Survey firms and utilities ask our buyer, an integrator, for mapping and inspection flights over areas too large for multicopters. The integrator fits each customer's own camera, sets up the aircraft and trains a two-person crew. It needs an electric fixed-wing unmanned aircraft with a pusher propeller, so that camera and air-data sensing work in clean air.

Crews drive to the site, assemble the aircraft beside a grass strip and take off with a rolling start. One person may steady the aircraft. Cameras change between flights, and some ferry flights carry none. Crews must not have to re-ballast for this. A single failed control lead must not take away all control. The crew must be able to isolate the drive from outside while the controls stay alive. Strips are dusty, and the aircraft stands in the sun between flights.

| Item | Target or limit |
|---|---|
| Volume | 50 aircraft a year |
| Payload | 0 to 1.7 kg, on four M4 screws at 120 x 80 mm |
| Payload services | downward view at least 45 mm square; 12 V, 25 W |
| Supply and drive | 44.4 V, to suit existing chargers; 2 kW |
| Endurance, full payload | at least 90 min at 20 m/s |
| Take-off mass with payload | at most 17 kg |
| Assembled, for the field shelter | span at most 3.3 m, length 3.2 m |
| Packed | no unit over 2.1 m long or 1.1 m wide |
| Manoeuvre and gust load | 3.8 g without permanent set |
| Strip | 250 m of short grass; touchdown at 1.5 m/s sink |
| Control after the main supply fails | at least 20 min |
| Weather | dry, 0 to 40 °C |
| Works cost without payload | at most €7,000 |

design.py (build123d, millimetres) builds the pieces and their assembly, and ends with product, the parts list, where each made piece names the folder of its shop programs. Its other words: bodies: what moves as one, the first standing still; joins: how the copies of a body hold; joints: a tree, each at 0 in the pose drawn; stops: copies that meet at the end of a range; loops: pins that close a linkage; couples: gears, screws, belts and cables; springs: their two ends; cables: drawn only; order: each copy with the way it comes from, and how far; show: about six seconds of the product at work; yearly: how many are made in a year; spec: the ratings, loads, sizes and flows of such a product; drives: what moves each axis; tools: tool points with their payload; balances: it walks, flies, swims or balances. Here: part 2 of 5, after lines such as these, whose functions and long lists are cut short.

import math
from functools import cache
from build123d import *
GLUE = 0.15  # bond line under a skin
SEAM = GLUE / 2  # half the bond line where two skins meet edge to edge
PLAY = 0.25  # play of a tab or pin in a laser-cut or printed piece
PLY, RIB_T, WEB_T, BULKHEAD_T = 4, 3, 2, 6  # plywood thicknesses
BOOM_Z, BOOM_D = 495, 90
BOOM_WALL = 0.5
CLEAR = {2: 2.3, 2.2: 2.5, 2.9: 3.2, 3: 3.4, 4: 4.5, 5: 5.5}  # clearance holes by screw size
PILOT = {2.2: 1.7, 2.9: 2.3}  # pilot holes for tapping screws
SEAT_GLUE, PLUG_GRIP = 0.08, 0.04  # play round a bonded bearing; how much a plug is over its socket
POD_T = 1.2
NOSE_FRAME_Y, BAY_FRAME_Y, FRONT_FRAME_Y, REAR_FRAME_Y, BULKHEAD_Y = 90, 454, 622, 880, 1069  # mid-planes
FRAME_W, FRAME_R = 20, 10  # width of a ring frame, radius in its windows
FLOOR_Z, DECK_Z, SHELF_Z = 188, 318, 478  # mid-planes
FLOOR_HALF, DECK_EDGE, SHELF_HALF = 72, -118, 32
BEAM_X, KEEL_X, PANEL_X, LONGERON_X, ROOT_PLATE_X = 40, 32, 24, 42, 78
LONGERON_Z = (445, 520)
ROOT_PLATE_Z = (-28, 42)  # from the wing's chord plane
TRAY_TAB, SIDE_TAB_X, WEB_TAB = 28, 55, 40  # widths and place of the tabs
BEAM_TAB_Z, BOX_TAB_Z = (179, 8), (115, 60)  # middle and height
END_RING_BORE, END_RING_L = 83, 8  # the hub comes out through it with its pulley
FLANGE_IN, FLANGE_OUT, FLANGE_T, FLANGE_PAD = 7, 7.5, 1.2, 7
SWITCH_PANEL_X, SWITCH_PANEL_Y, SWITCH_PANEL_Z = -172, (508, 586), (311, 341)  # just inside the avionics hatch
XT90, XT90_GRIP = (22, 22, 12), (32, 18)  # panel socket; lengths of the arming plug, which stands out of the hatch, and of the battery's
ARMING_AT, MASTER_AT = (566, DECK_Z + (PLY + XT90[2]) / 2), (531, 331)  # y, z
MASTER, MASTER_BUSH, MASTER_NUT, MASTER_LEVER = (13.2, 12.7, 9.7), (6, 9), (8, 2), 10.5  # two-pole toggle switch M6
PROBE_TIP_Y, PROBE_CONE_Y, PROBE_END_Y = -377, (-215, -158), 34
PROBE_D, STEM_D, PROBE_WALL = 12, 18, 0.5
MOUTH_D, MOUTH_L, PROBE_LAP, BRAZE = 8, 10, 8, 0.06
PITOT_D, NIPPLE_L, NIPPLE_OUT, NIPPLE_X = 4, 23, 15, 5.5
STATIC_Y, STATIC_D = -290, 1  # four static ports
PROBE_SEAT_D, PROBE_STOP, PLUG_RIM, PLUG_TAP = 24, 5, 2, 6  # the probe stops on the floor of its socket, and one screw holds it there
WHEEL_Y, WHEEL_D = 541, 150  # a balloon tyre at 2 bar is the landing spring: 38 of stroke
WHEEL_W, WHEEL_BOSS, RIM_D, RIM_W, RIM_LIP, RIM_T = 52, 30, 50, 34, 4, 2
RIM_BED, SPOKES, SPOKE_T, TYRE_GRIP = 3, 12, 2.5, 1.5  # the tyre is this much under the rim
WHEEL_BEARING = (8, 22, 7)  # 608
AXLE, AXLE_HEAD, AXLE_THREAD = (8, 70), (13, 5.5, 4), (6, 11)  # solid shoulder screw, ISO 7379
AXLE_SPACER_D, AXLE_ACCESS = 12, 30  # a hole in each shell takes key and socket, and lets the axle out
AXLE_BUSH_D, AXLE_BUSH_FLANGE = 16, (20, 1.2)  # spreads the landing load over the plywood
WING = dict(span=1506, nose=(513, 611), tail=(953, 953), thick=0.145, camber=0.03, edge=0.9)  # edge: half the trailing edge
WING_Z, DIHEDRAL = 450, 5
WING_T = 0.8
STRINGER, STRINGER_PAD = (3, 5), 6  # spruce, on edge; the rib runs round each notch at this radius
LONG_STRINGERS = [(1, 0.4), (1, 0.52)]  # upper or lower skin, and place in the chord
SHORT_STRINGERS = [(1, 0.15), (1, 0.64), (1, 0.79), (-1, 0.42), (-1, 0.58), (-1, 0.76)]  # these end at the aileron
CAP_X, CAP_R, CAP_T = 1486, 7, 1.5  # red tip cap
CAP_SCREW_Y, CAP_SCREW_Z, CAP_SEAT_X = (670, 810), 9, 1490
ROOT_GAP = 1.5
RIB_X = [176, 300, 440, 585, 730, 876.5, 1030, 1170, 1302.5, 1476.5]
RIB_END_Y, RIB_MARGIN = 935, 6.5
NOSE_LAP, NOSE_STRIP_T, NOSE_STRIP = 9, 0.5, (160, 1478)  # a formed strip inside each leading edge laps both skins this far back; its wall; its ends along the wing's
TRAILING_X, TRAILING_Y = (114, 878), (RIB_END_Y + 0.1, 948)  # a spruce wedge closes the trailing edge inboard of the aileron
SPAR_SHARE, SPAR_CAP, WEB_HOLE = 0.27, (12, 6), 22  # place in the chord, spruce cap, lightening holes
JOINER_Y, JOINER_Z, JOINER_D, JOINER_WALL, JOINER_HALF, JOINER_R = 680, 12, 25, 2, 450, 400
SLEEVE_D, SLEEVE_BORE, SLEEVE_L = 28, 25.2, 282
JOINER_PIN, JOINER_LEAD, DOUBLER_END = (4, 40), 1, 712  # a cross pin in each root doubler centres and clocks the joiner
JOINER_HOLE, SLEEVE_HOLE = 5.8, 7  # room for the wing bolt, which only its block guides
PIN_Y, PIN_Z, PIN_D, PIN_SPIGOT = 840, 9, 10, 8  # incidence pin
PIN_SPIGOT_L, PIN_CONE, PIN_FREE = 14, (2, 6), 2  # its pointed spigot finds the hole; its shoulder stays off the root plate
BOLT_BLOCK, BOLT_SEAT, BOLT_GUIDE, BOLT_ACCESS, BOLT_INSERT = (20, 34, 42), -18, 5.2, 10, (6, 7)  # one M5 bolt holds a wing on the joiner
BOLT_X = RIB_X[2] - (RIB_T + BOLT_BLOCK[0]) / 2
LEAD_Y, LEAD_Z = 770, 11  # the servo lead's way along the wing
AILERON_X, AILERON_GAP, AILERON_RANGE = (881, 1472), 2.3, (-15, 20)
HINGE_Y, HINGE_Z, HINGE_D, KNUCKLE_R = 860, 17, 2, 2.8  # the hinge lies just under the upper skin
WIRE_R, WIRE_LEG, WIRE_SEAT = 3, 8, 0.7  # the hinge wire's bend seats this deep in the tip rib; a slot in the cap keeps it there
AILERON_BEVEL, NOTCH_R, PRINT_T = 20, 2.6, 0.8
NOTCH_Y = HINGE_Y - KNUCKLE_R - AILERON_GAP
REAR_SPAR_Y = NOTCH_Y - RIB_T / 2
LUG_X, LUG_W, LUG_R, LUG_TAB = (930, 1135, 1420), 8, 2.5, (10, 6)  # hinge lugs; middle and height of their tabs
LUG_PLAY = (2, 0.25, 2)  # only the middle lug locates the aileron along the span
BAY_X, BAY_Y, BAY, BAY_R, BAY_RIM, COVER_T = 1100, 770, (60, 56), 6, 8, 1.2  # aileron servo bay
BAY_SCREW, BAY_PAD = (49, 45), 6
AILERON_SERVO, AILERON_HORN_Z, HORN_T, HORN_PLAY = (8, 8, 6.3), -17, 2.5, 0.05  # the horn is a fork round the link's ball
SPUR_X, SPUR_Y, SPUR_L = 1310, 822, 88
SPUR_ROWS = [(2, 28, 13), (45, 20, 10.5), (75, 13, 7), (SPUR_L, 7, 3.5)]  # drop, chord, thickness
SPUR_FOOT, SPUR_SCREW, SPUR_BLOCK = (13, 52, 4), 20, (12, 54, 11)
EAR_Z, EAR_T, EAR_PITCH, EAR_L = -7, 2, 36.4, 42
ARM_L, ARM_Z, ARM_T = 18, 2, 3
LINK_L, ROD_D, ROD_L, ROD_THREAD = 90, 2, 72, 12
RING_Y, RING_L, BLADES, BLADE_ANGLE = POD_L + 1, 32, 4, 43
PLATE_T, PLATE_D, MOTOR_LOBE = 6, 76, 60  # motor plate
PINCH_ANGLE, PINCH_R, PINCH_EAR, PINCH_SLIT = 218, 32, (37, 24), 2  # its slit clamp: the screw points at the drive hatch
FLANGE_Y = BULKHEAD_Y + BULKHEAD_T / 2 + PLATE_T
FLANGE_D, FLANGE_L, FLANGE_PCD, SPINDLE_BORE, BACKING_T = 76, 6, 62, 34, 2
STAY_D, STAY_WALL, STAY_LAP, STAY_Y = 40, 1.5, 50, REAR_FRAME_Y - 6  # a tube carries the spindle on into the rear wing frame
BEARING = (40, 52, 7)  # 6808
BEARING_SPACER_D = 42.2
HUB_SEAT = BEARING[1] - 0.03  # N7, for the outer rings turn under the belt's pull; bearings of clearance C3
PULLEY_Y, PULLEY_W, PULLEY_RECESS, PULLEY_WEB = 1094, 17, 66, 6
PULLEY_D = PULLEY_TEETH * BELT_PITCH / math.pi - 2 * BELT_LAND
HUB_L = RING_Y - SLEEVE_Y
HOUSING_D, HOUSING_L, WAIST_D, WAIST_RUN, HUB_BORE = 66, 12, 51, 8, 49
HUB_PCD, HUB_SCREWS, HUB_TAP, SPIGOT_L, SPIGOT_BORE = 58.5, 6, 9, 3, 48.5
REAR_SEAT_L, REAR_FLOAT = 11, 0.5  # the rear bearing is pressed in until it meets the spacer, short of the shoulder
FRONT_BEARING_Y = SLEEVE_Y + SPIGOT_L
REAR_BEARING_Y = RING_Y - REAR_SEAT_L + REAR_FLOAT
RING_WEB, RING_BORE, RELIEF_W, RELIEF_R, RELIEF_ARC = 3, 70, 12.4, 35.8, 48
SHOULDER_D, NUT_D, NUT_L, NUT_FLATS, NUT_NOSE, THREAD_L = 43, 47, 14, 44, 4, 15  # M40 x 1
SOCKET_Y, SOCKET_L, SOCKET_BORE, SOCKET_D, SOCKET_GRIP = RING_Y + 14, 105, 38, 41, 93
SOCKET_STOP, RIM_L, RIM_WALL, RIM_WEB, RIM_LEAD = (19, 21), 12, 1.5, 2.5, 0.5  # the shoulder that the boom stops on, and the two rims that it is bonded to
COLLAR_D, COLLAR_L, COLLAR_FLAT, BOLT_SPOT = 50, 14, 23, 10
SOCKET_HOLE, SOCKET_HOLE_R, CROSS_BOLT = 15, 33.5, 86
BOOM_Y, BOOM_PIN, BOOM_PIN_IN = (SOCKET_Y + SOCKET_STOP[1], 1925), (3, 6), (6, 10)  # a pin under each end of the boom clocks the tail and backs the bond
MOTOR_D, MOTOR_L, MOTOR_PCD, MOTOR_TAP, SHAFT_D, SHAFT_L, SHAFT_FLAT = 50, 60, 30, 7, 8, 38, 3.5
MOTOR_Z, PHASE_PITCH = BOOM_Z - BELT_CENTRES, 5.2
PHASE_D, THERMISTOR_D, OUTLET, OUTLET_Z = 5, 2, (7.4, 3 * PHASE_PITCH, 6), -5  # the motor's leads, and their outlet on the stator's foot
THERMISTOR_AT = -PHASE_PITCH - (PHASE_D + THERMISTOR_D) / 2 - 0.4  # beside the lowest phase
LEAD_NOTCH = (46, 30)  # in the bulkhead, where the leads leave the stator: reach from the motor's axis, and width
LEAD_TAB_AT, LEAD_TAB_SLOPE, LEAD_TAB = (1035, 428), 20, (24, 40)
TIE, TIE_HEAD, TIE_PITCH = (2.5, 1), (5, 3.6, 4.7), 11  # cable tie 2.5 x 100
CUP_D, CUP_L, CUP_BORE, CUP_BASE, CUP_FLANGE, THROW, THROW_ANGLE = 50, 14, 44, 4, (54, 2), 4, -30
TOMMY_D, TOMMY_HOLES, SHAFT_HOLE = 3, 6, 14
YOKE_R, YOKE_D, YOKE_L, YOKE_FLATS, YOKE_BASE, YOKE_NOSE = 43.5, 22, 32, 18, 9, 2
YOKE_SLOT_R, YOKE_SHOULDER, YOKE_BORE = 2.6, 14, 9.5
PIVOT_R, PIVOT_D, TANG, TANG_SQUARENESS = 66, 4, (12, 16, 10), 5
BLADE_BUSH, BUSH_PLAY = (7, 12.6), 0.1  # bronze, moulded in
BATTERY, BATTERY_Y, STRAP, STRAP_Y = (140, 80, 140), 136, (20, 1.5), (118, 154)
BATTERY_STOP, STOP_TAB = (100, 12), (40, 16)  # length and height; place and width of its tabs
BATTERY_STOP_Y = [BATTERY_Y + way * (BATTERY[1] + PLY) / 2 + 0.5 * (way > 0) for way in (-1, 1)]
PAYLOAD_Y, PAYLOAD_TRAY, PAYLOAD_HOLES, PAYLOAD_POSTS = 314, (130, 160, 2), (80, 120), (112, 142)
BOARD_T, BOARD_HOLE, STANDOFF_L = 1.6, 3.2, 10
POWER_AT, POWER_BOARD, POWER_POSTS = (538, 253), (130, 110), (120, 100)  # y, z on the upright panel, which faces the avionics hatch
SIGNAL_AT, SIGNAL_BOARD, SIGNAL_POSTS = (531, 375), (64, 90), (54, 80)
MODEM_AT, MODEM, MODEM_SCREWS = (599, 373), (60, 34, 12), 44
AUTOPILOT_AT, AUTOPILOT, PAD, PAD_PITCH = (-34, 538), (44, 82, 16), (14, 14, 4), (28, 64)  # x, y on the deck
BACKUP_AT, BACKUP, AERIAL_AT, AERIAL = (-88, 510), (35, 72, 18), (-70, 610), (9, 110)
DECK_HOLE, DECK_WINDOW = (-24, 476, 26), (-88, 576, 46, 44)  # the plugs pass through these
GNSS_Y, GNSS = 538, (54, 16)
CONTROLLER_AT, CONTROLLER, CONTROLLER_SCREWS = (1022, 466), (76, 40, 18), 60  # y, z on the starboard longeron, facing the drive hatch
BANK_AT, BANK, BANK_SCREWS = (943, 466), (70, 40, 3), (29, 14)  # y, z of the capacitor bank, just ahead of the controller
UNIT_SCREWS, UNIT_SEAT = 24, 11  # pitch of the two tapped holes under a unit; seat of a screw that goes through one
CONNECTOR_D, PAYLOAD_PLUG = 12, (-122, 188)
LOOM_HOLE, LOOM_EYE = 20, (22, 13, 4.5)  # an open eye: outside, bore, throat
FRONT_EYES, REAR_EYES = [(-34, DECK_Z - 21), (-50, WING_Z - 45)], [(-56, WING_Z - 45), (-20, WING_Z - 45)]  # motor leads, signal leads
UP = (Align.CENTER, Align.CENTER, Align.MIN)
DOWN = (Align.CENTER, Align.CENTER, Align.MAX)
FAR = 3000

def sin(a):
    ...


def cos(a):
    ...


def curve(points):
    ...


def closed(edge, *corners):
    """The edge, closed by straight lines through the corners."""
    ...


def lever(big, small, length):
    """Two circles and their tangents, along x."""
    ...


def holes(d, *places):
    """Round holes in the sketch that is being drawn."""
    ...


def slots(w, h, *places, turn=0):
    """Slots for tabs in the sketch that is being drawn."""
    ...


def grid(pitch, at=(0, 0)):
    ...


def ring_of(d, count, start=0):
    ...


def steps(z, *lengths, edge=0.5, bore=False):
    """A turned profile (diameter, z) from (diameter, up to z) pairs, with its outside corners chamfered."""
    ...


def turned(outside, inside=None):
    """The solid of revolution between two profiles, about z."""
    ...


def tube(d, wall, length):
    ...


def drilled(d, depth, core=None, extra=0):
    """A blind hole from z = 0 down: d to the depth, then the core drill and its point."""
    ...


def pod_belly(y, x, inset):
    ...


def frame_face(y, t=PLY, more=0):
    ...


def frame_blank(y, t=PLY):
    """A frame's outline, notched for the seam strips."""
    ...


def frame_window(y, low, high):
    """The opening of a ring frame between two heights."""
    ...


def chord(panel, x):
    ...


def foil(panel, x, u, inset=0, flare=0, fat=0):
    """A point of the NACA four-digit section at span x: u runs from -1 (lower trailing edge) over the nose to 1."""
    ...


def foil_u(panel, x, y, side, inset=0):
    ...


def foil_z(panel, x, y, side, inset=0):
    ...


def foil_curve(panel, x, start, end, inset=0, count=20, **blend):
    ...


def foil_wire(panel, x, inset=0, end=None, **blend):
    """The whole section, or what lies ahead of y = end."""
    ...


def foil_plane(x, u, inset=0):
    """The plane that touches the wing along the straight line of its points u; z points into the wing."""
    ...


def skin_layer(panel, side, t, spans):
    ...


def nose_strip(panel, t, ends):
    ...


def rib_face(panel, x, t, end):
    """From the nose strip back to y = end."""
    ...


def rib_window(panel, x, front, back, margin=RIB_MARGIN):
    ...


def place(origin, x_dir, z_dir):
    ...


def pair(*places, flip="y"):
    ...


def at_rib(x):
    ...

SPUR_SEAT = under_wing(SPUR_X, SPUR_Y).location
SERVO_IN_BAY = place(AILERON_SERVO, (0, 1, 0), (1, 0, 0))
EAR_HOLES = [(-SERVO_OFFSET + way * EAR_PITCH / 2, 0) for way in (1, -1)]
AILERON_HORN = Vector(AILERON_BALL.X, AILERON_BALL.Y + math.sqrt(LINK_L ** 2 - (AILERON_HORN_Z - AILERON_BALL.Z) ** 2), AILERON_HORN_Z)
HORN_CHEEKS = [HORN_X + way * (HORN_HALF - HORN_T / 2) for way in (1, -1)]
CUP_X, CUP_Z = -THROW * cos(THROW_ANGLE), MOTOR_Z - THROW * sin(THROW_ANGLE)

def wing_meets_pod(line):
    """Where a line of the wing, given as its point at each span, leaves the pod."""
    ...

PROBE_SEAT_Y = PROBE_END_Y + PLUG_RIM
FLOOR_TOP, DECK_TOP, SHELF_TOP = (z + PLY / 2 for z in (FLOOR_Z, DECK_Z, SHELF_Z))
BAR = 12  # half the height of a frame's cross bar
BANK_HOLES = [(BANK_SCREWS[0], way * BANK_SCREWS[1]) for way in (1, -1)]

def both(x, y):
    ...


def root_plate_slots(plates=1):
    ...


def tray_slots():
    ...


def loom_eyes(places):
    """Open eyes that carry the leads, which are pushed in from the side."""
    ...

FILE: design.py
def make_front_wing_frame():
    with BuildPart() as frame:
        with BuildSketch():
            add(frame_blank(FRONT_FRAME_Y))
            for low, high in ((FLOOR_Z + BAR, DECK_Z - BAR), (DECK_Z + BAR, WING_Z - 3 * BAR)):
                add(frame_window(FRONT_FRAME_Y, low, high), mode=Mode.SUBTRACT)
            tray_slots()
            root_plate_slots(2)
            loom_eyes(FRONT_EYES)
            with Locations((0, WING_Z - 4)):
                SlotOverall(110, 32, mode=Mode.SUBTRACT)
        extrude(amount=PLY / 2, both=True)
    return frame.part


def make_rear_wing_frame():
    with BuildPart() as frame:
        with BuildSketch():
            add(frame_blank(REAR_FRAME_Y))
            add(frame_window(REAR_FRAME_Y, 215, WING_Z - 3 * BAR), mode=Mode.SUBTRACT)
            root_plate_slots()
            slots(PLY, WEB_TAB, *both(LONGERON_X, sum(LONGERON_Z) / 2))
            loom_eyes(REAR_EYES)
            holes(STAY_D + PLAY, (0, BOOM_Z))
            with Locations((0, WING_Z - 7)):
                SlotOverall(60, 26, mode=Mode.SUBTRACT)
        extrude(amount=PLY / 2, both=True)
    return frame.part


def make_rear_bulkhead():
    with BuildSketch() as relief:  # room for the drive hatch's flange
        with Locations((-FAR / 2, BOOM_Z + 25)):
            Rectangle(FAR, 145, align=(Align.CENTER, Align.MAX))
        add(frame_face(BULKHEAD_Y, BULKHEAD_T, FLANGE_T + 2 * GLUE), mode=Mode.SUBTRACT)
    with BuildPart() as frame:
        with BuildSketch():
            add(frame_blank(BULKHEAD_Y, BULKHEAD_T))
            add(relief.sketch, mode=Mode.SUBTRACT)
            slots(PLY, WEB_TAB, *both(LONGERON_X, sum(LONGERON_Z) / 2))
            holes(STAY_D + PLAY, (0, BOOM_Z))
            holes(CLEAR[5], *((x, BOOM_Z + z) for x, z in ring_of(FLANGE_PCD, 6)))
            holes(MOTOR_D + 2 * THROW + 2, (CUP_X, CUP_Z))
            with Locations((0, MOTOR_Z)):
                RectangleRounded(*LEAD_NOTCH, PLY, rotation=THROW_ANGLE + 180, align=(Align.MIN, Align.CENTER), mode=Mode.SUBTRACT)
            holes(14, *both(43, MOTOR_Z + 16))  # cooling air and the Hall sensor's lead
        extrude(amount=BULKHEAD_T / 2, both=True)
    return frame.part


def make_end_ring():
    return tube(BOOM_D - 2 * (POD_T + GLUE), (BOOM_D - END_RING_BORE) / 2 - POD_T - GLUE, END_RING_L)


def keel(x, front, back, tab):
    """A plate under the floor between two frames, which follows the belly."""
    ys = [front + PLY / 2 + (back - front - PLY) * k / 12 for k in range(13)]
    belly = curve([(y, pod_belly(y, x + PLY / 2, POD_T + GLUE + 0.05)) for y in ys])
    with BuildSketch() as plate:
        add(Face(closed(belly, (ys[-1], FLOOR_Z - PLY / 2), (ys[0], FLOOR_Z - PLY / 2))))
        with Locations((front, tab[0]), (back, tab[0])):
            Rectangle(PLY, tab[1])
    return plate.sketch


def make_floor_beam():
    with BuildPart() as beam:
        with BuildSketch():
            add(keel(BEAM_X, NOSE_FRAME_Y, BAY_FRAME_Y, BEAM_TAB_Z))
            for y in (190, 260, 335, 405):
                depth = FLOOR_Z - pod_belly(y, BEAM_X, 0)
                holes(min(round(depth - 38), 56), (y, FLOOR_Z - depth / 2))
            slots(STRAP[0] + 2, 2 * STRAP[1] + 1, *((y, FLOOR_Z - PLY / 2) for y in STRAP_Y))
        extrude(amount=PLY / 2, both=True)
    return beam.part


def make_wheel_box_side():
    with BuildPart() as side:
        with BuildSketch():
            add(keel(KEEL_X, BAY_FRAME_Y, FRONT_FRAME_Y, BOX_TAB_Z))
            holes(AXLE_BUSH_D + PLAY, (WHEEL_Y, WHEEL_D / 2))
        extrude(amount=PLY / 2, both=True)
    return side.part


def tray(front, back, half, tabs):
    with BuildSketch() as plate:
        with Locations((0, (front + back) / 2)):
            Rectangle(2 * half, back - front - PLY)
        with Locations(*((x, y) for x in tabs for y in (front, back))):
            Rectangle(TRAY_TAB, PLY)
    return plate.sketch


def make_battery_tray():
    with BuildPart() as floor:
        with BuildSketch() as plan:
            add(tray(NOSE_FRAME_Y, BAY_FRAME_Y, FLOOR_HALF, [0]))
            chamfer([v for v in plan.vertices() if abs(v.X) > FLOOR_HALF - 1 and v.Y < BATTERY_Y], 14)
            slots(2 * FLOOR_HALF - BATTERY[0] - PLAY, STRAP[0] + 1, *(p for y in STRAP_Y for p in both(FLOOR_HALF, y)))
            slots(STOP_TAB[1], PLY, *(p for y in BATTERY_STOP_Y for p in both(STOP_TAB[0], y)))
            holes(CLEAR[3], *grid(PAYLOAD_POSTS, (0, PAYLOAD_Y)))
            for y, length in ((BATTERY_Y, 56), (PAYLOAD_Y - 94, 56), (PAYLOAD_Y, 100), (PAYLOAD_Y + 92, 52)):  # the payload looks down through the longest
                with Locations((0, y)):
                    RectangleRounded(2 * BEAM_X - 3 * PLY, length, FRAME_R, mode=Mode.SUBTRACT)
            with Locations(*both(55, PAYLOAD_Y)):
                SlotOverall(110, 16, rotation=90, mode=Mode.SUBTRACT)
        extrude(amount=PLY / 2, both=True)
    return floor.part


def make_battery_stop():
    """Stands on the tray, before and behind the battery."""
    with BuildPart() as stop:
        with BuildSketch():
            Rectangle(*BATTERY_STOP, align=(Align.CENTER, Align.MIN))
            with Locations(*both(STOP_TAB[0], -PLY / 2)):
                Rectangle(STOP_TAB[1], PLY)
        extrude(amount=PLY / 2, both=True)
    return stop.part


PANEL_Y = (BAY_FRAME_Y + FRONT_FRAME_Y) / 2
PANEL_TABS = [PANEL_Y + way * SIDE_TAB_X for way in (1, -1)]


def make_power_tray():
    with BuildPart() as floor:
        with BuildSketch():
            add(tray(BAY_FRAME_Y, FRONT_FRAME_Y, FLOOR_HALF, [SIDE_TAB_X, -SIDE_TAB_X]))
            slots(PLY, TRAY_TAB, *((PANEL_X, y) for y in PANEL_TABS))
            with Locations(*both((KEEL_X + PLY / 2 + FLOOR_HALF) / 2, PANEL_Y)):
                SlotOverall(136, 26, rotation=90, mode=Mode.SUBTRACT)
        extrude(amount=PLY / 2, both=True)
    return floor.part


def make_avionics_panel():
    """Stands between the power tray and the receiver's shelf."""
    low, high = FLOOR_TOP, SHELF_Z - PLY / 2
    with BuildPart() as panel:
        with BuildSketch():
            with Locations((PANEL_Y, (low + high) / 2)):
                Rectangle(FRONT_FRAME_Y - BAY_FRAME_Y - PLY, high - low)
            with Locations(*((y, FLOOR_Z) for y in PANEL_TABS), (PANEL_Y, SHELF_Z)):
                Rectangle(TRAY_TAB, PLY)
            slots(TRAY_TAB, PLY, *((y, DECK_Z) for y in PANEL_TABS))
            holes(CLEAR[3], *grid(POWER_POSTS, POWER_AT), *grid(SIGNAL_POSTS[::-1], SIGNAL_AT), *((MODEM_AT[0], MODEM_AT[1] + way * MODEM_SCREWS / 2) for way in (1, -1)))
            for at, size in ((POWER_AT, (132, 82)), (SIGNAL_AT, (62, 66)), ((PANEL_Y, high - 36), (132, 46))):
                with Locations(at):
                    RectangleRounded(*size, FRAME_R, mode=Mode.SUBTRACT)
        extrude(amount=PLY / 2, both=True)
    return panel.part


def make_avionics_deck():
    inner, (front, back) = PANEL_X - PLY / 2, SWITCH_PANEL_Y
    with BuildPart() as deck:
        with BuildSketch():
            with Locations(((inner + DECK_EDGE) / 2, 0)):
                add(tray(BAY_FRAME_Y, FRONT_FRAME_Y, (inner - DECK_EDGE) / 2, [-SIDE_TAB_X - (inner + DECK_EDGE) / 2]))
            with Locations(*((PANEL_X, y) for y in PANEL_TABS), (SWITCH_PANEL_X, MASTER_AT[0])):
                Rectangle(PLY, TRAY_TAB)
            with Locations((DECK_EDGE, (front + back) / 2)):  # arm for the switch panel
                Rectangle(DECK_EDGE - SWITCH_PANEL_X - PLY / 2, back - front, align=(Align.MAX, Align.CENTER))
            holes(CLEAR[3], AERIAL_AT)
            holes(DECK_HOLE[2], DECK_HOLE[:2])
            slots(2 * STRAP[1], STRAP[0] + 1, *((BACKUP_AT[0] + way * (BACKUP[0] / 2 + STRAP[1]), BACKUP_AT[1]) for way in (1, -1)))
            for at, size in ((DECK_WINDOW[:2], DECK_WINDOW[2:]), ((AUTOPILOT_AT[0] + 10, AUTOPILOT_AT[1]), (62, 42))):
                with Locations(at):
                    RectangleRounded(*size, FRAME_R, mode=Mode.SUBTRACT)
        extrude(amount=PLY / 2, both=True)
    return deck.part


def make_switch_panel():
    with BuildPart() as panel:
        with BuildSketch():
            with Locations((SWITCH_PANEL_Y[0], SWITCH_PANEL_Z[0])):
                RectangleRounded(*(b - a for a, b in (SWITCH_PANEL_Y, SWITCH_PANEL_Z)), 4, align=Align.MIN)
            slots(TRAY_TAB, PLY, (MASTER_AT[0], DECK_Z))
            slots(*XT90[1:], ARMING_AT)
            holes(MASTER_BUSH[0] + PLAY, MASTER_AT)
        extrude(amount=PLY / 2, both=True)
    return panel.part


def make_receiver_shelf():
    with BuildPart() as shelf:
        with BuildSketch():
            add(tray(BAY_FRAME_Y, FRONT_FRAME_Y, SHELF_HALF, [0]))
            holes(CLEAR[3], *both(UNIT_SCREWS / 2, GNSS_Y))
            holes(36, (0, GNSS_Y - 54), (0, GNSS_Y + 54))
            slots(PLY, TRAY_TAB, (PANEL_X, PANEL_Y))
        extrude(amount=PLY / 2, both=True)
    return shelf.part


def web_between(front, back, heights, back_t=PLY):
    middle = sum(heights) / 2
    with BuildSketch() as plate:
        with Locations((front + PLY / 2, middle)):
            Rectangle(back - front - (PLY + back_t) / 2, heights[1] - heights[0], align=(Align.MIN, Align.CENTER))
        for y, t in ((front, PLY), (back, back_t)):
            with Locations((y, middle)):
                Rectangle(t, WEB_TAB)
    return plate.sketch


def make_root_plate():
    with BuildPart() as plate:
        with BuildSketch():
            add(web_between(FRONT_FRAME_Y, REAR_FRAME_Y, ROOT_PLATE_Z))
            holes(JOINER_D + PLAY, (JOINER_Y, JOINER_Z))
            holes(PIN_SPIGOT + 0.2, (PIN_Y, PIN_Z))
            holes(LOOM_HOLE, (LEAD_Y, LEAD_Z))
            holes(30, (LEAD_Y - 40, PIN_Z), (LEAD_Y + 36, PIN_Z))
        extrude(amount=PLY / 2, both=True)
    return plate.part


def make_root_doubler():
    """Lies inside a root plate; its keyhole takes the joiner's cross pin."""
    low, high = ROOT_PLATE_Z
    with BuildPart() as plate:
        with BuildSketch():
            with Locations((FRONT_FRAME_Y + PLY / 2, (low + high) / 2)):
                Rectangle(DOUBLER_END - FRONT_FRAME_Y - PLY / 2, high - low - 2 * PLY, align=(Align.MIN, Align.CENTER))
                Rectangle(PLY, WEB_TAB, align=(Align.MAX, Align.CENTER))
            holes(JOINER_D + PLAY, (JOINER_Y, JOINER_Z))
            slots(*JOINER_PIN[::-1], (JOINER_Y, JOINER_Z))
        extrude(amount=PLY / 2, both=True)
    return plate.part


TIE_SPAN = (THERMISTOR_AT - THERMISTOR_D / 2, PHASE_PITCH + PHASE_D / 2)  # across the four leads, which lie side by side
TIE_RUNS = (-TIE_PITCH / 2, TIE_PITCH / 2)

def make_longeron():
    tab, slot = Pos(*LEAD_TAB_AT) * Rot(0, 0, LEAD_TAB_SLOPE), (PLY + PLAY) / 2
    with BuildPart() as plate:
        with BuildSketch():
            add(web_between(REAR_FRAME_Y, BULKHEAD_Y, LONGERON_Z, BULKHEAD_T))
            with Locations(tab):
                with Locations((0, -LEAD_TAB[1] / 2)):
                    RectangleRounded(LEAD_TAB[0], LEAD_TAB[1] + FRAME_R, PLY, align=(Align.CENTER, Align.MIN))
                slots(PLY, PLY, *((run, edge) for run in TIE_RUNS for edge in (TIE_SPAN[0] - slot, TIE_SPAN[1] + slot)))
            holes(CLEAR[3], *((CONTROLLER_AT[0] + way * CONTROLLER_SCREWS / 2, CONTROLLER_AT[1]) for way in (1, -1)))
            holes(CLEAR[3], *((BANK_AT[0] + x, BANK_AT[1] + y) for x, y in BANK_HOLES))
            holes(34, (CONTROLLER_AT[0], sum(LONGERON_Z) / 2))
            with Locations((REAR_FRAME_Y + 48, sum(LONGERON_Z) / 2)):
                SlotOverall(64, 40, mode=Mode.SUBTRACT)
        extrude(amount=PLY / 2, both=True)
    return plate.part


CLINCH_HOLE = 5.4  # shank of an M4 self-clinching nut


def make_payload_tray():
    with BuildPart() as plate:
        with BuildSketch():
            RectangleRounded(*PAYLOAD_TRAY[:2], 8)
            holes(CLEAR[3], *grid(PAYLOAD_POSTS))
            holes(CLINCH_HOLE, *grid(PAYLOAD_HOLES))  # payload face: four M4 on 120 x 80
            RectangleRounded(100, 98, 16, mode=Mode.SUBTRACT)
        extrude(amount=PAYLOAD_TRAY[2] / 2, both=True)
    return plate.part


JOINER_TANGENT = JOINER_R * sin(DIHEDRAL) / cos(DIHEDRAL)
JOINER_BOLT, JOINER_KEY = (x - JOINER_Z * sin(DIHEDRAL) / cos(DIHEDRAL) for x in (BOLT_X, ROOT_PLATE_X - PLY))


def make_wing_joiner():
    """One tube for both wings, bent to the dihedral; the origin is where its two axes meet."""
    end, turn = ((run * cos(DIHEDRAL), 0, run * sin(DIHEDRAL)) for run in (JOINER_HALF, JOINER_TANGENT))
    with BuildPart() as joiner:
        with BuildLine() as axis:
            Line(end, turn)
            ThreePointArc(turn, (0, 0, JOINER_R / cos(DIHEDRAL) - JOINER_R), (-turn[0], 0, turn[2]))
            Line((-turn[0], 0, turn[2]), (-end[0], 0, end[2]))
        with BuildSketch(Plane(end, z_dir=end)):
            Circle(JOINER_D / 2)
            holes(JOINER_D - 2 * JOINER_WALL, (0, 0))
        sweep(path=axis.wire())
        chamfer([edge for face in joiner.faces().filter_by(GeomType.PLANE) for edge in face.outer_wire().edges()], JOINER_LEAD)
        with Locations(*pair(Rot(0, -DIHEDRAL, 0) * Pos(JOINER_BOLT, 0, 0))):
            Cylinder(JOINER_HOLE / 2, 2 * JOINER_D, mode=Mode.SUBTRACT)
        with Locations(*pair(Rot(0, -DIHEDRAL, 0) * Pos(JOINER_KEY, 0, 0))):
            Cylinder((JOINER_PIN[0] + 0.1) / 2, 2 * JOINER_D, rotation=(90, 0, 0), mode=Mode.SUBTRACT)
    return joiner.part


def make_damper_pad():
    with BuildPart() as pad:
        with BuildSketch():
            RectangleRounded(*PAD[:2], 2)
        extrude(amount=PAD[2] / 2, both=True)
    return pad.part


def bare_board(size, posts):
    with BuildPart() as board:
        with BuildSketch():
            Rectangle(*size)
            holes(BOARD_HOLE, *grid(posts))
        extrude(amount=BOARD_T)
    return board.part


def make_power_board():
    return bare_board(POWER_BOARD, POWER_POSTS)


def make_signal_board():
    return bare_board(SIGNAL_BOARD, SIGNAL_POSTS)


# ================================================================ air-data probe, each piece along z
TUBE_SPIGOT, STEM_SPIGOT = (d - 2 * PROBE_WALL - BRAZE for d in (PROBE_D, STEM_D))
CONE_L = PROBE_CONE_Y[1] - PROBE_CONE_Y[0]
PROBE_TUBE_L = PROBE_CONE_Y[0] - PROBE_TIP_Y - MOUTH_L
STEM_L = PROBE_END_Y - PROBE_CONE_Y[1]
PITOT_Y = PROBE_TIP_Y + MOUTH_L
PITOT_L = PROBE_SEAT_Y + NIPPLE_OUT - PITOT_Y
PITOT_SEAT, CONE_BORE = 4.1, 8
MOUTH_OUT = [(PROBE_D - 2, 0), (PROBE_D, 1), (PROBE_D, MOUTH_L), (TUBE_SPIGOT, MOUTH_L), (TUBE_SPIGOT, MOUTH_L + PROBE_LAP)]
MOUTH_IN = [(MOUTH_D, 0), (MOUTH_D, 5), (PITOT_SEAT, 5), (PITOT_SEAT, MOUTH_L + PROBE_LAP)]
CONE_OUT = [(TUBE_SPIGOT, -PROBE_LAP), (TUBE_SPIGOT, 0), (PROBE_D, 0), (STEM_D, CONE_L), (STEM_SPIGOT, CONE_L), (STEM_SPIGOT, CONE_L + PROBE_LAP)]
CONE_IN = [(CONE_BORE, -PROBE_LAP), (CONE_BORE, CONE_L + PROBE_LAP)]
PLUG_OUT = [(STEM_SPIGOT - 0.6, -PROBE_LAP), (STEM_SPIGOT, 0.3 - PROBE_LAP), (STEM_SPIGOT, 0), (STEM_D - 0.2, 0), (STEM_D - 0.2, PLUG_RIM)]
PLUG_IN = [(PITOT_SEAT, -PROBE_LAP), (PITOT_SEAT, PLUG_RIM)]


def make_probe_mouth():
    return turned(MOUTH_OUT, MOUTH_IN)


def make_probe_tube():
    with BuildPart() as piece:
        add(tube(PROBE_D, PROBE_WALL, PROBE_TUBE_L))
        with Locations((0, 0, STATIC_Y - PITOT_Y)):
            for turn in ((90, 0, 0), (0, 90, 0)):
                Cylinder(STATIC_D / 2, 2 * PROBE_D, rotation=turn, mode=Mode.SUBTRACT)
    return piece.part


def make_probe_cone():
    return turned(CONE_OUT, CONE_IN)


def make_probe_stem():
    return tube(STEM_D, PROBE_WALL, STEM_L)


def make_probe_plug():
    with BuildPart() as plug:
        add(turned(PLUG_OUT, PLUG_IN))
        with Locations((NIPPLE_X, 0, 0)):
            Hole(PITOT_SEAT / 2)
        with Locations((-NIPPLE_X, 0, PLUG_RIM)):
            add(drilled(3, PLUG_TAP, 2.5, 1.5), mode=Mode.SUBTRACT)  # blind, so that the static room stays tight
    return plug.part


def make_pitot_line():
    return tube(PITOT_D, PROBE_WALL, PITOT_L)


def make_static_nipple():
    return tube(PITOT_D, PROBE_WALL, NIPPLE_L)


# ================================================================ wheel, each piece along z
BOX_HALF = KEEL_X + PLY / 2 + AXLE_BUSH_FLANGE[1]
SPACER_L, DISTANCE_L = KEEL_X - PLY / 2 - WHEEL_W / 2, WHEEL_W - 2 * WHEEL_BEARING[2]
AXLE_BUSH_OUT = steps(-PLY, (AXLE_BUSH_D, 0), AXLE_BUSH_FLANGE, edge=0.3)
AXLE_BUSH_IN = [(AXLE[0] + 0.1, z) for z in (-PLY, AXLE_BUSH_FLANGE[1])]


def spacer_profiles(length):
    return steps(0, (AXLE_SPACER_D - 0.2, length), edge=0.2), [(AXLE[0] + 0.2, 0), (AXLE[0] + 0.2, length)]


WHEEL_SEAT = WHEEL_BEARING[1] + SEAT_GLUE
WHEEL_IN = steps(-WHEEL_W / 2, (WHEEL_SEAT, -DISTANCE_L / 2), (WHEEL_SEAT - 4, DISTANCE_L / 2), (WHEEL_SEAT, WHEEL_W / 2), bore=True)


def make_wheel_hub():
    half, lip = RIM_W / 2, RIM_D + 2 * RIM_LIP
    outside = [(WHEEL_BOSS, -WHEEL_W / 2), (WHEEL_BOSS, -half), (lip, -half), (lip, RIM_T - half), (RIM_D, RIM_T - half)]
    with BuildPart() as hub:
        add(turned(outside + [(d, -z) for d, z in outside[::-1]], WHEEL_IN))  # seats for two 608 bearings
        with BuildSketch():  # windows between the spokes
            Circle(RIM_D / 2 - RIM_BED)
            holes(WHEEL_BOSS, (0, 0))
            with PolarLocations(0, SPOKES):
                Rectangle(RIM_D, SPOKE_T, align=(Align.MIN, Align.CENTER), mode=Mode.SUBTRACT)
        extrude(amount=half, both=True, mode=Mode.SUBTRACT)
    return hub.part


def make_axle_bush():
    return turned(AXLE_BUSH_OUT, AXLE_BUSH_IN)


def make_axle_spacer():
    return turned(*spacer_profiles(SPACER_L))


def make_bearing_tube():
    return turned(*spacer_profiles(DISTANCE_L))


# ================================================================ wing, in the port wing's coordinates
SPAR_U = math.sqrt(SPAR_SHARE)
CAP_START = RIB_X[0] - RIB_T / 2
CAP_L = RIB_X[-1] - RIB_X[0] + RIB_T
SHORT_STRINGER_L = RIB_X[5] - RIB_X[0] + RIB_T
NOTCH_X = (AILERON_X[0] - AILERON_GAP, AILERON_X[1] + AILERON_GAP)
AILERON_RIBS = (RIB_X[5], RIB_X[-1])  # the hinge wire runs between these
WIRE_L = AILERON_RIBS[1] - AILERON_RIBS[0] + 3 * RIB_T
SPUR_SCREWS, SPUR_HOLE = [(0, SPUR_SCREW), (0, -SPUR_SCREW)], 4
BAY_FLOOR, SERVO_BAY_SCREWS = WING_T + 2 * GLUE, grid(BAY_SCREW)


def cap_plane(x, side):
    """On the axis of the upper or lower spar cap."""
    return foil_plane(x, side * SPAR_U, WING_T + GLUE + SPAR_CAP[1] / 2)


def stringer_plane(x, side, share):
    """On the axis of a stringer."""
    return foil_plane(x, side * math.sqrt(share), WING_T + GLUE + STRINGER[1] / 2)


def web_edges(x):
    """The spar web's y, and its lower and upper edge."""
    lower, upper = (cap_plane(x, side).origin for side in (-1, 1))
    return (lower.Y + upper.Y) / 2, lower.Z + SPAR_CAP[1] / 2 + 0.1, upper.Z - SPAR_CAP[1] / 2 - 0.1


@cache
def root_line(side):
    """Seen from above, where a skin ends on the pod."""
    meets = [wing_meets_pod(lambda x: foil(WING, x, side * u, WING_T * (side > 0))) for u in (0, 0.06, 0.11, 0.17, 0.25, 0.34, 0.44, 0.56, 0.7, 0.8, 0.9, 1)]
    points = [(p.X + ROOT_GAP, p.Y) for p in meets]
    beyond = lambda a, b: tuple(Vector(a) + (Vector(a) - Vector(b)).normalized() * 3)
    return Edge.make_spline([beyond(*points[:2]), *points, beyond(*points[:-3:-1])])


def aileron_notch():
    with BuildSketch() as notch:
        with Locations((NOTCH_X[0], NOTCH_Y)):
            RectangleRounded(NOTCH_X[1] - NOTCH_X[0], WING["tail"][0] - NOTCH_Y + 12, NOTCH_R, align=Align.MIN)
    return notch.sketch


def servo_opening():
    with BuildSketch() as opening:
        with Locations((BAY_X, BAY_Y)):
            RectangleRounded(*BAY, BAY_R)
    return opening.sketch


def spur_holes():
    return [tuple((SPUR_SEAT * Pos(*p)).position)[:2] for p in SPUR_SCREWS]


@cache
def wing_skin(side, t=WING_T):
    root = root_line(side)
    with BuildPart() as skin:
        add(skin_layer(WING, side, t, (ROOT_PLATE_X, CAP_X - GLUE)))
        with BuildSketch(Plane.XY.offset(side * SEAM)):
            add(Face(closed(root, (FAR, (root @ 1).Y), (FAR, (root @ 0).Y))))
            add(aileron_notch(), mode=Mode.SUBTRACT)
            if side < 0:
                add(servo_opening(), mode=Mode.SUBTRACT)
                holes(SPUR_HOLE, *spur_holes())
                holes(BOLT_ACCESS, (BOLT_X, JOINER_Y))
        extrude(amount=100, dir=(0, 0, side), mode=Mode.INTERSECT)
    return skin.part


def make_port_upper_skin():
    return wing_skin(1)


def make_port_lower_skin():
    return wing_skin(-1)


def make_starboard_upper_skin():
    return mirror(wing_skin(1), Plane.YZ)


def make_starboard_lower_skin():
    return mirror(wing_skin(-1), Plane.YZ)


def make_port_nose_strip():
    return nose_strip(WING, WING_T, NOSE_STRIP)


def make_starboard_nose_strip():
    return mirror(make_port_nose_strip(), Plane.YZ)


TRAILING_L = TRAILING_X[1] - TRAILING_X[0]
TRAILING_SECTION = [(y - RIB_END_Y, round(foil_z(WING, TRAILING_X[1], y, side, WING_T + GLUE), 1)) for side in (-1, 1) for y in TRAILING_Y[::-side]]


def make_trailing_strip():
    with BuildPart() as strip:
        with BuildSketch():
            Polygon(*TRAILING_SECTION, align=None)
        extrude(amount=TRAILING_L / 2, both=True)
    return strip.part


def make_rib(number):
    """Wing rib 1 (root) to 10 (tip); both wings take the same."""
    x = RIB_X[number - 1]
    short, tip = AILERON_RIBS[0] < x < AILERON_RIBS[1], x == RIB_X[-1]
    sleeved, pinned = x < CAP_START + SLEEVE_L, number <= 2
    y, lower, upper = web_edges(x)
    stringers = [stringer_plane(x, *row) for row in LONG_STRINGERS + SHORT_STRINGERS * (x < CAP_START + SHORT_STRINGER_L)]
    with BuildSketch() as windows:
        if tip:
            add(rib_window(WING, x, y + 14, CAP_SCREW_Y[1] - 14))
        else:
            add(rib_window(WING, x, chord(WING, x)[0] + 18, y - 14))
            back = SPUR_Y - SPUR_BLOCK[1] / 2 if number == 9 else PIN_Y - 16
            front = JOINER_Y + SLEEVE_D if sleeved else y + 14
            for span in [(front, LEAD_Y - 16), (LEAD_Y + 16, back)] if number == 1 else [(front, back)]:
                add(rib_window(WING, x, *span))
        if x < AILERON_RIBS[0]:
            add(rib_window(WING, x, PIN_Y + (14 if pinned else -6), RIB_END_Y - 50))
        holes(2 * STRINGER_PAD, *(tuple(axis.offset(STRINGER[1] / 2).origin)[1:] for axis in stringers))
    with BuildPart() as rib:
        with BuildSketch():
            add(rib_face(WING, x + RIB_T / 2, WING_T, REAR_SPAR_Y - RIB_T / 2 if short else RIB_END_Y))
            add(windows.sketch, mode=Mode.SUBTRACT)
            for axis, (width, depth) in [(cap_plane(x, side), SPAR_CAP) for side in (1, -1)] + [(axis, STRINGER) for axis in stringers]:  # notches
                lean = math.degrees(math.atan(-axis.z_dir.Y / axis.z_dir.Z))
                slots(width + 0.2, 2 * depth, tuple(axis.offset(-depth / 2).origin)[1:], turn=lean)
            slots(WEB_T + 0.1, upper - lower, (y, upper))
            if tip:
                holes(CLEAR[3], *((s, CAP_SCREW_Z) for s in CAP_SCREW_Y))
            if number == 1:
                holes(CONNECTOR_D + PLAY, (LEAD_Y, LEAD_Z))
            if sleeved:
                holes(SLEEVE_D + PLAY, (JOINER_Y, JOINER_Z))
            if pinned:
                holes(PIN_D + PLAY, (PIN_Y, PIN_Z))
            if x in AILERON_RIBS:
                holes(HINGE_D + PLAY, (HINGE_Y, HINGE_Z))
        extrude(amount=RIB_T / 2, both=True)
    return rib.part


WEB_LEAN = math.atan((web_edges(1000)[0] - web_edges(0)[0]) / 1000)


def make_spar_web():
    ends = (CAP_START, CAP_START + CAP_L)
    along = lambda x: x / math.cos(WEB_LEAN)
    with BuildPart() as web:
        with BuildSketch():
            Polygon(*((along(x), web_edges(x)[k]) for k, way in ((1, 1), (2, -1)) for x in ends[::way]), align=None)
            for x in RIB_X:
                _, lower, upper = web_edges(x)
                slots(RIB_T + 0.1, upper - lower, (along(x), lower))
            for a, b in zip(RIB_X[3:], RIB_X[4:]):
                holes(WEB_HOLE, *((along(x), sum(web_edges(x)[1:]) / 2) for x in (a + (b - a) * k / 4 for k in (1, 2, 3))))
        extrude(amount=WEB_T / 2, both=True)
    return web.part


def make_spar_cap():
    with BuildPart() as cap:
        Box(CAP_L, *SPAR_CAP, align=(Align.MIN, Align.CENTER, Align.CENTER))
    return cap.part


def make_stringer(length):
    with BuildPart() as stringer:
        Box(length, *STRINGER, align=(Align.MIN, Align.CENTER, Align.CENTER))
    return stringer.part


def make_rear_spar():
    ends = (AILERON_RIBS[0] + RIB_T / 2 + 0.05, AILERON_RIBS[1] - RIB_T / 2 - 0.05)
    with BuildPart() as spar:
        with BuildSketch():
            Polygon(*((x, foil_z(WING, x, NOTCH_Y, side, WING_T + GLUE)) for side in (-1, 1) for x in ends[::-side]), align=None)
            slots(LUG_W, LUG_TAB[1], *((x, LUG_TAB[0]) for x in LUG_X))
        extrude(amount=RIB_T / 2, both=True)
    return spar.part


def make_joiner_sleeve():
    with BuildPart() as sleeve:
        add(tube(SLEEVE_D, (SLEEVE_D - SLEEVE_BORE) / 2, SLEEVE_L))
        with Locations((0, 0, BOLT_X - CAP_START)):
            Cylinder(SLEEVE_HOLE / 2, 2 * SLEEVE_D, rotation=(90, 0, 0), mode=Mode.SUBTRACT)
    return sleeve.part


def make_bolt_block():
    """About the joiner's axis, which is x."""
    with BuildPart() as block:
        with BuildSketch(Plane.YZ):
            with Locations((0, BOLT_SEAT + BOLT_BLOCK[2] / 2)):
                RectangleRounded(*BOLT_BLOCK[1:], 10)
            holes(SLEEVE_D + PLAY, (0, 0))
        extrude(amount=BOLT_BLOCK[0] / 2, both=True)
        with Locations((0, 0, BOLT_SEAT + BOLT_BLOCK[2])):
            CounterBoreHole(BOLT_GUIDE / 2, BOLT_INSERT[0] / 2, BOLT_INSERT[1])
    return block.part


PIN_X = ROOT_PLATE_X + PLY / 2 + PIN_FREE
PIN_L = RIB_X[1] + RIB_T - PIN_X
PIN_OUT = [(PIN_CONE[0], -PIN_SPIGOT_L), (PIN_SPIGOT - 0.05, PIN_CONE[1] - PIN_SPIGOT_L), (PIN_SPIGOT - 0.05, 0), (PIN_D, 0), *steps(0, (PIN_D, PIN_L), edge=0.8)[-2:]]


def make_incidence_pin():
    return turned(PIN_OUT)


def make_hinge_lug():
    """About the hinge axis; its tab goes forward through the rear spar."""
    face, tab = NOTCH_Y - HINGE_Y, LUG_TAB[0] - HINGE_Z
    with BuildPart() as lug:
        with BuildSketch():
            Circle(LUG_R)
            Polygon((face, tab - LUG_TAB[1] / 2 - 2), (face + 1.2, tab - LUG_TAB[1] / 2 - 2), (1.5, -1.5), (0, LUG_R - 0.3), (face, LUG_R - 0.3), align=None)
            with Locations((face, tab)):
                Rectangle(RIB_T + 2, LUG_TAB[1], align=(Align.MAX, Align.CENTER))
            holes(HINGE_D + PLAY, (0, 0))
        extrude(amount=LUG_W / 2, both=True)
    return lug.part


def make_hinge_wire():
    with BuildPart() as wire:
        with BuildLine() as axis:
            FilletPolyline((0, 0, 0), (0, 0, WIRE_L + WIRE_R), (0, -WIRE_R - WIRE_LEG, WIRE_L + WIRE_R), radius=WIRE_R)
        with BuildSketch():
            Circle(HINGE_D / 2)
        sweep(path=axis.wire())
    return wire.part


def aileron_section(x, wall=0):
    """Square above the hinge, bevelled below it; with a wall, the room inside."""
    front = HINGE_Y - KNUCKLE_R + wall
    knee = Vector(x, front, HINGE_Z - 1)
    foot = front + (knee.Z - foil_z(WING, x, HINGE_Y, -1, wall)) * sin(AILERON_BEVEL) / cos(AILERON_BEVEL)
    end = foil_u(WING, x, WING["tail"][0] - 10, 1) if wall else 1
    upper = foil_curve(WING, x, foil_u(WING, x, front, 1, wall), end, wall, 5)
    lower = foil_curve(WING, x, foil_u(WING, x, foot, -1, wall), -end, wall, 5)
    return Wire([upper, Edge.make_line(upper @ 1, lower @ 1), lower, Edge.make_line(lower @ 0, knee), Edge.make_line(knee, upper @ 0)])


@cache
def make_port_aileron():
    start, end = AILERON_X
    with BuildPart() as room:
        add(Solid.make_loft([aileron_section(x, PRINT_T) for x in (start + 1, end - 1)], ruled=True))
        with Locations(*((start + (end - start) * k / 6, HINGE_Y, 0) for k in range(1, 6))):
            Box(1, 300, 100, mode=Mode.SUBTRACT)  # ribs
        with Locations(*((x, HINGE_Y, HINGE_Z - 2) for x in (start, end, *LUG_X))):
            Box(LUG_W + 16, 10, 22, mode=Mode.SUBTRACT)  # knuckles
        with Locations(*((x, HINGE_Y + 12, 0) for x in HORN_CHEEKS)):
            Box(HORN_T, 40, 100, mode=Mode.SUBTRACT)
    with BuildPart() as aileron:
        add(Solid.make_loft([aileron_section(x) for x in AILERON_X], ruled=True))
        with BuildSketch(*(Plane.YZ.offset(x) for x in HORN_CHEEKS)):
            with Locations((AILERON_HORN.Y, AILERON_HORN.Z)):
                Circle(4)
                Polygon((-3.5, 0), (3, -2), (22, 15), (-2, 15), align=None)
                Circle(1.05, mode=Mode.SUBTRACT)  # a close fit on the M2 screw
        extrude(amount=HORN_T / 2, both=True)
        add(room.part, mode=Mode.SUBTRACT)
        with BuildSketch(Plane.YZ):
            with Locations((HINGE_Y, HINGE_Z)):
                Circle((HINGE_D + PLAY) / 2)
            with Locations((HINGE_Y + 24, 6.5), (HINGE_Y + 48, 4.4)):
                Circle(3)  # the powder leaves through the ribs and ends
        extrude(amount=FAR, mode=Mode.SUBTRACT)
        for x, play in zip(LUG_X, LUG_PLAY):
            with BuildSketch(Plane.YZ.offset(x)):
                with Locations((HINGE_Y, HINGE_Z)):
                    Polygon((-4, 6), (-4, -12), (3.2, -12), (3.2, 6), align=None)
            extrude(amount=LUG_W / 2 + play, both=True, mode=Mode.SUBTRACT)
    return aileron.part


def make_starboard_aileron():
    return mirror(make_port_aileron(), Plane.YZ)


def cap_section(x, less):
    nose, tail = chord(WING, x)
    slim = dict(WING, nose=(nose + less,) * 2, tail=(tail - less,) * 2)
    return foil_wire(slim, x, fat=-2 * less * (1 - WING["thick"]))


@cache
def make_port_tip_cap():
    tip, rib = WING["span"], RIB_X[-1] + RIB_T / 2 + 0.2
    with BuildPart() as cap:
        add(Solid.make_loft([cap_section(x, 0) for x in (CAP_X, tip - CAP_R)], ruled=True))
        add(Solid.make_loft([cap_section(tip - CAP_R * (1 - sin(a)), CAP_R * (1 - cos(a))) for a in (0, 22.5, 45, 67.5, 90)]))
        extrude(Face(foil_wire(WING, CAP_X, WING_T + GLUE + 0.1, RIB_END_Y)), amount=CAP_X - rib, dir=(-1, 0, 0))  # spigot
        with BuildPart(mode=Mode.SUBTRACT):
            for x, inset in ((tip - 3, CAP_T + 1), (tip - CAP_T, CAP_R - 2)):
                extrude(Face(foil_wire(WING, x, inset, HINGE_Y + 40 - 6 * inset)), amount=tip - rib, dir=(-1, 0, 0))
            with Locations(*(at_rib(rib) * Pos(y, CAP_SCREW_Z) for y in CAP_SCREW_Y)):
                Cylinder(5.5, 100, mode=Mode.SUBTRACT)  # screw bosses
            with Locations((rib, HINGE_Y, HINGE_Z)):
                Box(100, HINGE_D + 4, 100, mode=Mode.SUBTRACT)  # a web keeps the hinge wire in
        with Locations((rib, HINGE_Y, HINGE_Z + HINGE_D / 2 + PLAY)):
            Box(2 * (WIRE_R - WIRE_SEAT) + HINGE_D, HINGE_D + 2 * PLAY, WIRE_R + WIRE_LEG + HINGE_D, align=DOWN, mode=Mode.SUBTRACT)
        with Locations(*(at_rib(rib) * Pos(y, CAP_SCREW_Z) for y in CAP_SCREW_Y)):
            Cylinder(5, 0.2, align=DOWN)
        with Locations(*(at_rib(tip) * Pos(y, CAP_SCREW_Z) for y in CAP_SCREW_Y)):
            CounterBoreHole(CLEAR[3] / 2, 3.2, tip - CAP_SEAT_X)
    return cap.part


def make_starboard_tip_cap():
    return mirror(make_port_tip_cap(), Plane.YZ)


def make_spur():
    with BuildPart() as spur:
        for drop, long, thick in SPUR_ROWS:
            with BuildSketch(Plane.XY.offset(-drop)):
                Ellipse(thick / 2, long / 2)
        loft()
        with BuildSketch(Plane.XY.offset(-0.05)):
            SlotOverall(SPUR_FOOT[1], SPUR_FOOT[0] + 2, rotation=90)
            holes(CLEAR[2.9], *SPUR_SCREWS)
        extrude(amount=-SPUR_FOOT[2])
    return spur.part


def make_spur_block():
    with BuildPart() as block:
        Box(*SPUR_BLOCK, align=UP)
        with Locations(*SPUR_SCREWS):
            Hole(PILOT[2.9] / 2)
        with Locations((0, 0, 2.5)):
            Box(2 * SPUR_BLOCK[0], SPUR_SCREW + 6, SPUR_BLOCK[2] - 5, align=UP, mode=Mode.SUBTRACT)
    return block.part


def make_servo_frame():
    with BuildPart() as frame:
        with BuildSketch():
            RectangleRounded(BAY[0] + 2 * BAY_RIM, BAY[1] + 2 * BAY_RIM, BAY_R + BAY_RIM)
            RectangleRounded(BAY[0] - 5, BAY[1] - 5, BAY_R, mode=Mode.SUBTRACT)
            with Locations(*SERVO_BAY_SCREWS):
                Circle(BAY_PAD)
                Circle(CLEAR[3] / 2, mode=Mode.SUBTRACT)
        extrude(amount=PLY)
    return frame.part


@cache
def make_port_servo_cover():
    x, y, z = AILERON_SERVO
    with BuildPart() as cover:
        with BuildSketch(Plane.XY.offset(BAY_FLOOR)):
            RectangleRounded(BAY[0] - 0.8, BAY[1] - 0.8, BAY_R)
            holes(CLEAR[3], *SERVO_BAY_SCREWS)
            with Locations((x + ARM_Z + ARM_T / 2, y)):
                SlotOverall(26, ARM_T + 2, rotation=90, mode=Mode.SUBTRACT)  # the arm comes out here
        extrude(amount=-COVER_T)
        with Locations(*((x + EAR_Z - 3, y + ear[0], BAY_FLOOR) for ear in EAR_HOLES)):
            Box(6, 5.6, z + 3.5, align=UP)  # posts for the servo's ears
        with Locations(*(SERVO_IN_BAY * Pos(*ear, EAR_Z) for ear in EAR_HOLES)):
            Hole(PILOT[2.2] / 2, 7)
    return cover.part


def make_starboard_servo_cover():
    return mirror(make_port_servo_cover(), Plane.YZ)


def make_pushrod():
    with BuildPart() as rod:
        Cylinder(ROD_D / 2, ROD_L)
    return rod.part


# ================================================================ propeller drive, each turned piece along z
SPINDLE_THREAD = (SOCKET_Y - FLANGE_Y - THREAD_L, SOCKET_Y - FLANGE_Y)
SPINDLE_L, SPINDLE_PILOT = SOCKET_Y + SOCKET_GRIP - FLANGE_Y, PLATE_T + BULKHEAD_T + BACKING_T
SPINDLE_START, STAY_L = -SPINDLE_PILOT - STAY_LAP, FLANGE_Y - SPINDLE_PILOT - STAY_Y
SPINDLE_OUT = steps(SPINDLE_START, (STAY_D - 2 * STAY_WALL - 0.1, -SPINDLE_PILOT), (STAY_D, 0), (FLANGE_D, FLANGE_L), (SHOULDER_D, FRONT_BEARING_Y - FLANGE_Y),
                    (BEARING[0] - 0.01, SPINDLE_THREAD[1]), (SOCKET_BORE - 0.04, SPINDLE_L))
SPINDLE_IN = steps(SPINDLE_START, (SPINDLE_BORE, SPINDLE_L), edge=0.3, bore=True)  # the chamfers spare the tail's leads
SPINDLE_BOLT = SOCKET_Y + CROSS_BOLT - FLANGE_Y
HUB_END = [(HOUSING_D - 1, 0), (HOUSING_D, 0.5), (HOUSING_D, HOUSING_L), (WAIST_D, HOUSING_L + WAIST_RUN)]
HUB_OUT = HUB_END + [(d, HUB_L - z) for d, z in HUB_END[::-1]]
HUB_IN = steps(0, (HUB_SEAT, SPIGOT_L + BEARING[2]), (HUB_BORE, HUB_L - REAR_SEAT_L), (HUB_SEAT, HUB_L), edge=0.3, bore=True)
SPIGOT_D = HUB_SEAT - 0.04
RING_OUT = steps(-SPIGOT_L, (SPIGOT_D, 0), (BOOM_D, RING_L), edge=0.4)
RING_IN = steps(-SPIGOT_L, (SPIGOT_BORE, RING_WEB), (RING_BORE, RING_L), edge=0.3, bore=True)

PULLEY_OUT = [(PULLEY_D, 0), (PULLEY_D, PULLEY_W), (SPIGOT_D, PULLEY_W), (SPIGOT_D, PULLEY_W + SPIGOT_L - 0.3), (SPIGOT_D - 0.6, PULLEY_W + SPIGOT_L)]
PULLEY_IN = [(PULLEY_RECESS, 0), (PULLEY_RECESS, PULLEY_W - PULLEY_WEB), (SPIGOT_BORE, PULLEY_W - PULLEY_WEB), (SPIGOT_BORE, PULLEY_W + SPIGOT_L)]
CUP_OUT = steps(0, CUP_FLANGE, (CUP_D - 0.04, CUP_L))
CUP_IN = [(0, 0), (0, CUP_BASE), (CUP_BORE, CUP_BASE), (CUP_BORE, CUP_L)]
CUP_SCREWS = [(THROW + x, y) for x, y in ring_of(MOTOR_PCD, 4, 45)]
TOMMY_Z = (CUP_FLANGE[1] + PLATE_T + CUP_L) / 2
PINCH = Pos(CUP_X, CUP_Z - BOOM_Z) * Rot(0, 0, PINCH_ANGLE)
PINCH_SCREW = PINCH * place((PINCH_R, -PINCH_EAR[1] / 2, 0), (1, 0, 0), (0, -1, 0))
BEARING_SPACER_L = REAR_BEARING_Y - FRONT_BEARING_Y - BEARING[2]
BEARING_SPACER_OUT = [(BEARING_SPACER_D, 0), (BEARING_SPACER_D, BEARING_SPACER_L)]
BEARING_SPACER_IN = [(BEARING[0] + 0.2, 0), (BEARING[0] + 0.2, BEARING_SPACER_L)]
NUT_OUT = steps(0, (SHOULDER_D, 1.5), (NUT_D, NUT_L), edge=0.3)
NUT_IN = [(BEARING[0] + 0.4, 0), (BEARING[0] + 0.4, NUT_NOSE), (BEARING[0], NUT_NOSE), (BEARING[0], NUT_L)]
SOCKET_RIM = BOOM_D - 2 * (BOOM_WALL + GLUE)
RIM_BORE, FRONT_RIM, REAR_RIM = SOCKET_RIM - 2 * RIM_WALL, SOCKET_STOP[1] + RIM_L, SOCKET_L - RIM_L
SOCKET_OUT = [(SOCKET_D, 0), (SOCKET_D, SOCKET_STOP[0]), *((BOOM_D, z) for z in SOCKET_STOP), (SOCKET_RIM, SOCKET_STOP[1]),
              (SOCKET_RIM, FRONT_RIM - RIM_LEAD), (SOCKET_RIM - 2 * RIM_LEAD, FRONT_RIM), (SOCKET_D, FRONT_RIM), (SOCKET_D, REAR_RIM - COLLAR_L),
              (COLLAR_D, REAR_RIM - COLLAR_L), (COLLAR_D, REAR_RIM), (SOCKET_RIM, REAR_RIM), (SOCKET_RIM, SOCKET_L - RIM_LEAD), (SOCKET_RIM - 2 * RIM_LEAD, SOCKET_L)]
SOCKET_IN = [(SOCKET_BORE + 0.8, 0), (SOCKET_BORE, 0.4), (SOCKET_BORE, REAR_RIM + RIM_WEB), (RIM_BORE, REAR_RIM + RIM_WEB), (RIM_BORE, SOCKET_L)]
BOOM_PIN_HOLE = BOOM_PIN[0] + 0.1
YOKE_OUT = [(YOKE_D - 0.65, 0), (YOKE_D - 0.05, 0.3), (YOKE_D - 0.05, YOKE_L - YOKE_NOSE), (YOKE_D - YOKE_NOSE, YOKE_L)]
YOKE_IN = [(CLEAR[5], 0), (CLEAR[5], YOKE_BASE), (YOKE_BORE, YOKE_BASE), (YOKE_BORE, YOKE_L)]
YOKE_PIVOT = PIVOT_R - YOKE_R
YOKE_FLOOR = YOKE_PIVOT - TANG[1] / 2 - 0.05
YOKE_SLOT = BLADE_BUSH[1] + 2 * BUSH_PLAY
BUSH_OUT, BUSH_IN = ([(d, way * BLADE_BUSH[1] / 2) for way in (-1, 1)] for d in (BLADE_BUSH[0], PIVOT_D + 0.02))


def make_motor_plate():
    with BuildPart() as plate:
        with BuildSketch():
            add(lever(PLATE_D / 2, MOTOR_LOBE / 2, math.hypot(CUP_X, BOOM_Z - CUP_Z)), rotation=math.degrees(math.atan2(CUP_Z - BOOM_Z, CUP_X)))
            holes(STAY_D + PLAY, (0, 0))
            holes(CLEAR[5], *ring_of(FLANGE_PCD, 6))
            with Locations(PINCH):
                Rectangle(*PINCH_EAR, align=(Align.MIN, Align.CENTER))
                Rectangle(MOTOR_LOBE, PINCH_SLIT, align=(Align.MIN, Align.CENTER), mode=Mode.SUBTRACT)
                Circle((CUP_D + 0.1) / 2, mode=Mode.SUBTRACT)
        extrude(amount=PLATE_T / 2, both=True)
        with Locations(PINCH_SCREW):
            Cylinder(CLEAR[3] / 2, PINCH_EAR[1] / 2, align=DOWN, mode=Mode.SUBTRACT)
            Cylinder(1.5, PINCH_EAR[1], align=DOWN, mode=Mode.SUBTRACT)
    return plate.part


def make_motor_eccentric():
    with BuildPart() as cup:
        add(turned(CUP_OUT, CUP_IN))
        with BuildSketch():  # motor face: four M4 on a 30 circle
            with Locations(*CUP_SCREWS):
                Circle(CLEAR[4] / 2)
            with Locations((THROW, 0)):
                Circle(SHAFT_HOLE / 2)
        extrude(amount=CUP_BASE, mode=Mode.SUBTRACT)
        with Locations(*(Plane((x, y, TOMMY_Z), z_dir=(x, y, 0)) for x, y in ring_of(CUP_D, TOMMY_HOLES))):
            Cylinder(TOMMY_D / 2, CUP_D - CUP_BORE + 2, mode=Mode.SUBTRACT)
    return cup.part


def make_backing_ring():
    """Spreads the load of the spindle's six nuts over the plywood."""
    with BuildPart() as ring:
        with BuildSketch():
            Circle(FLANGE_D / 2)
            holes(STAY_D + 2 * PLAY, (0, 0))
            holes(CLEAR[5], *ring_of(FLANGE_PCD, 6))
        extrude(amount=BACKING_T)
    return ring.part
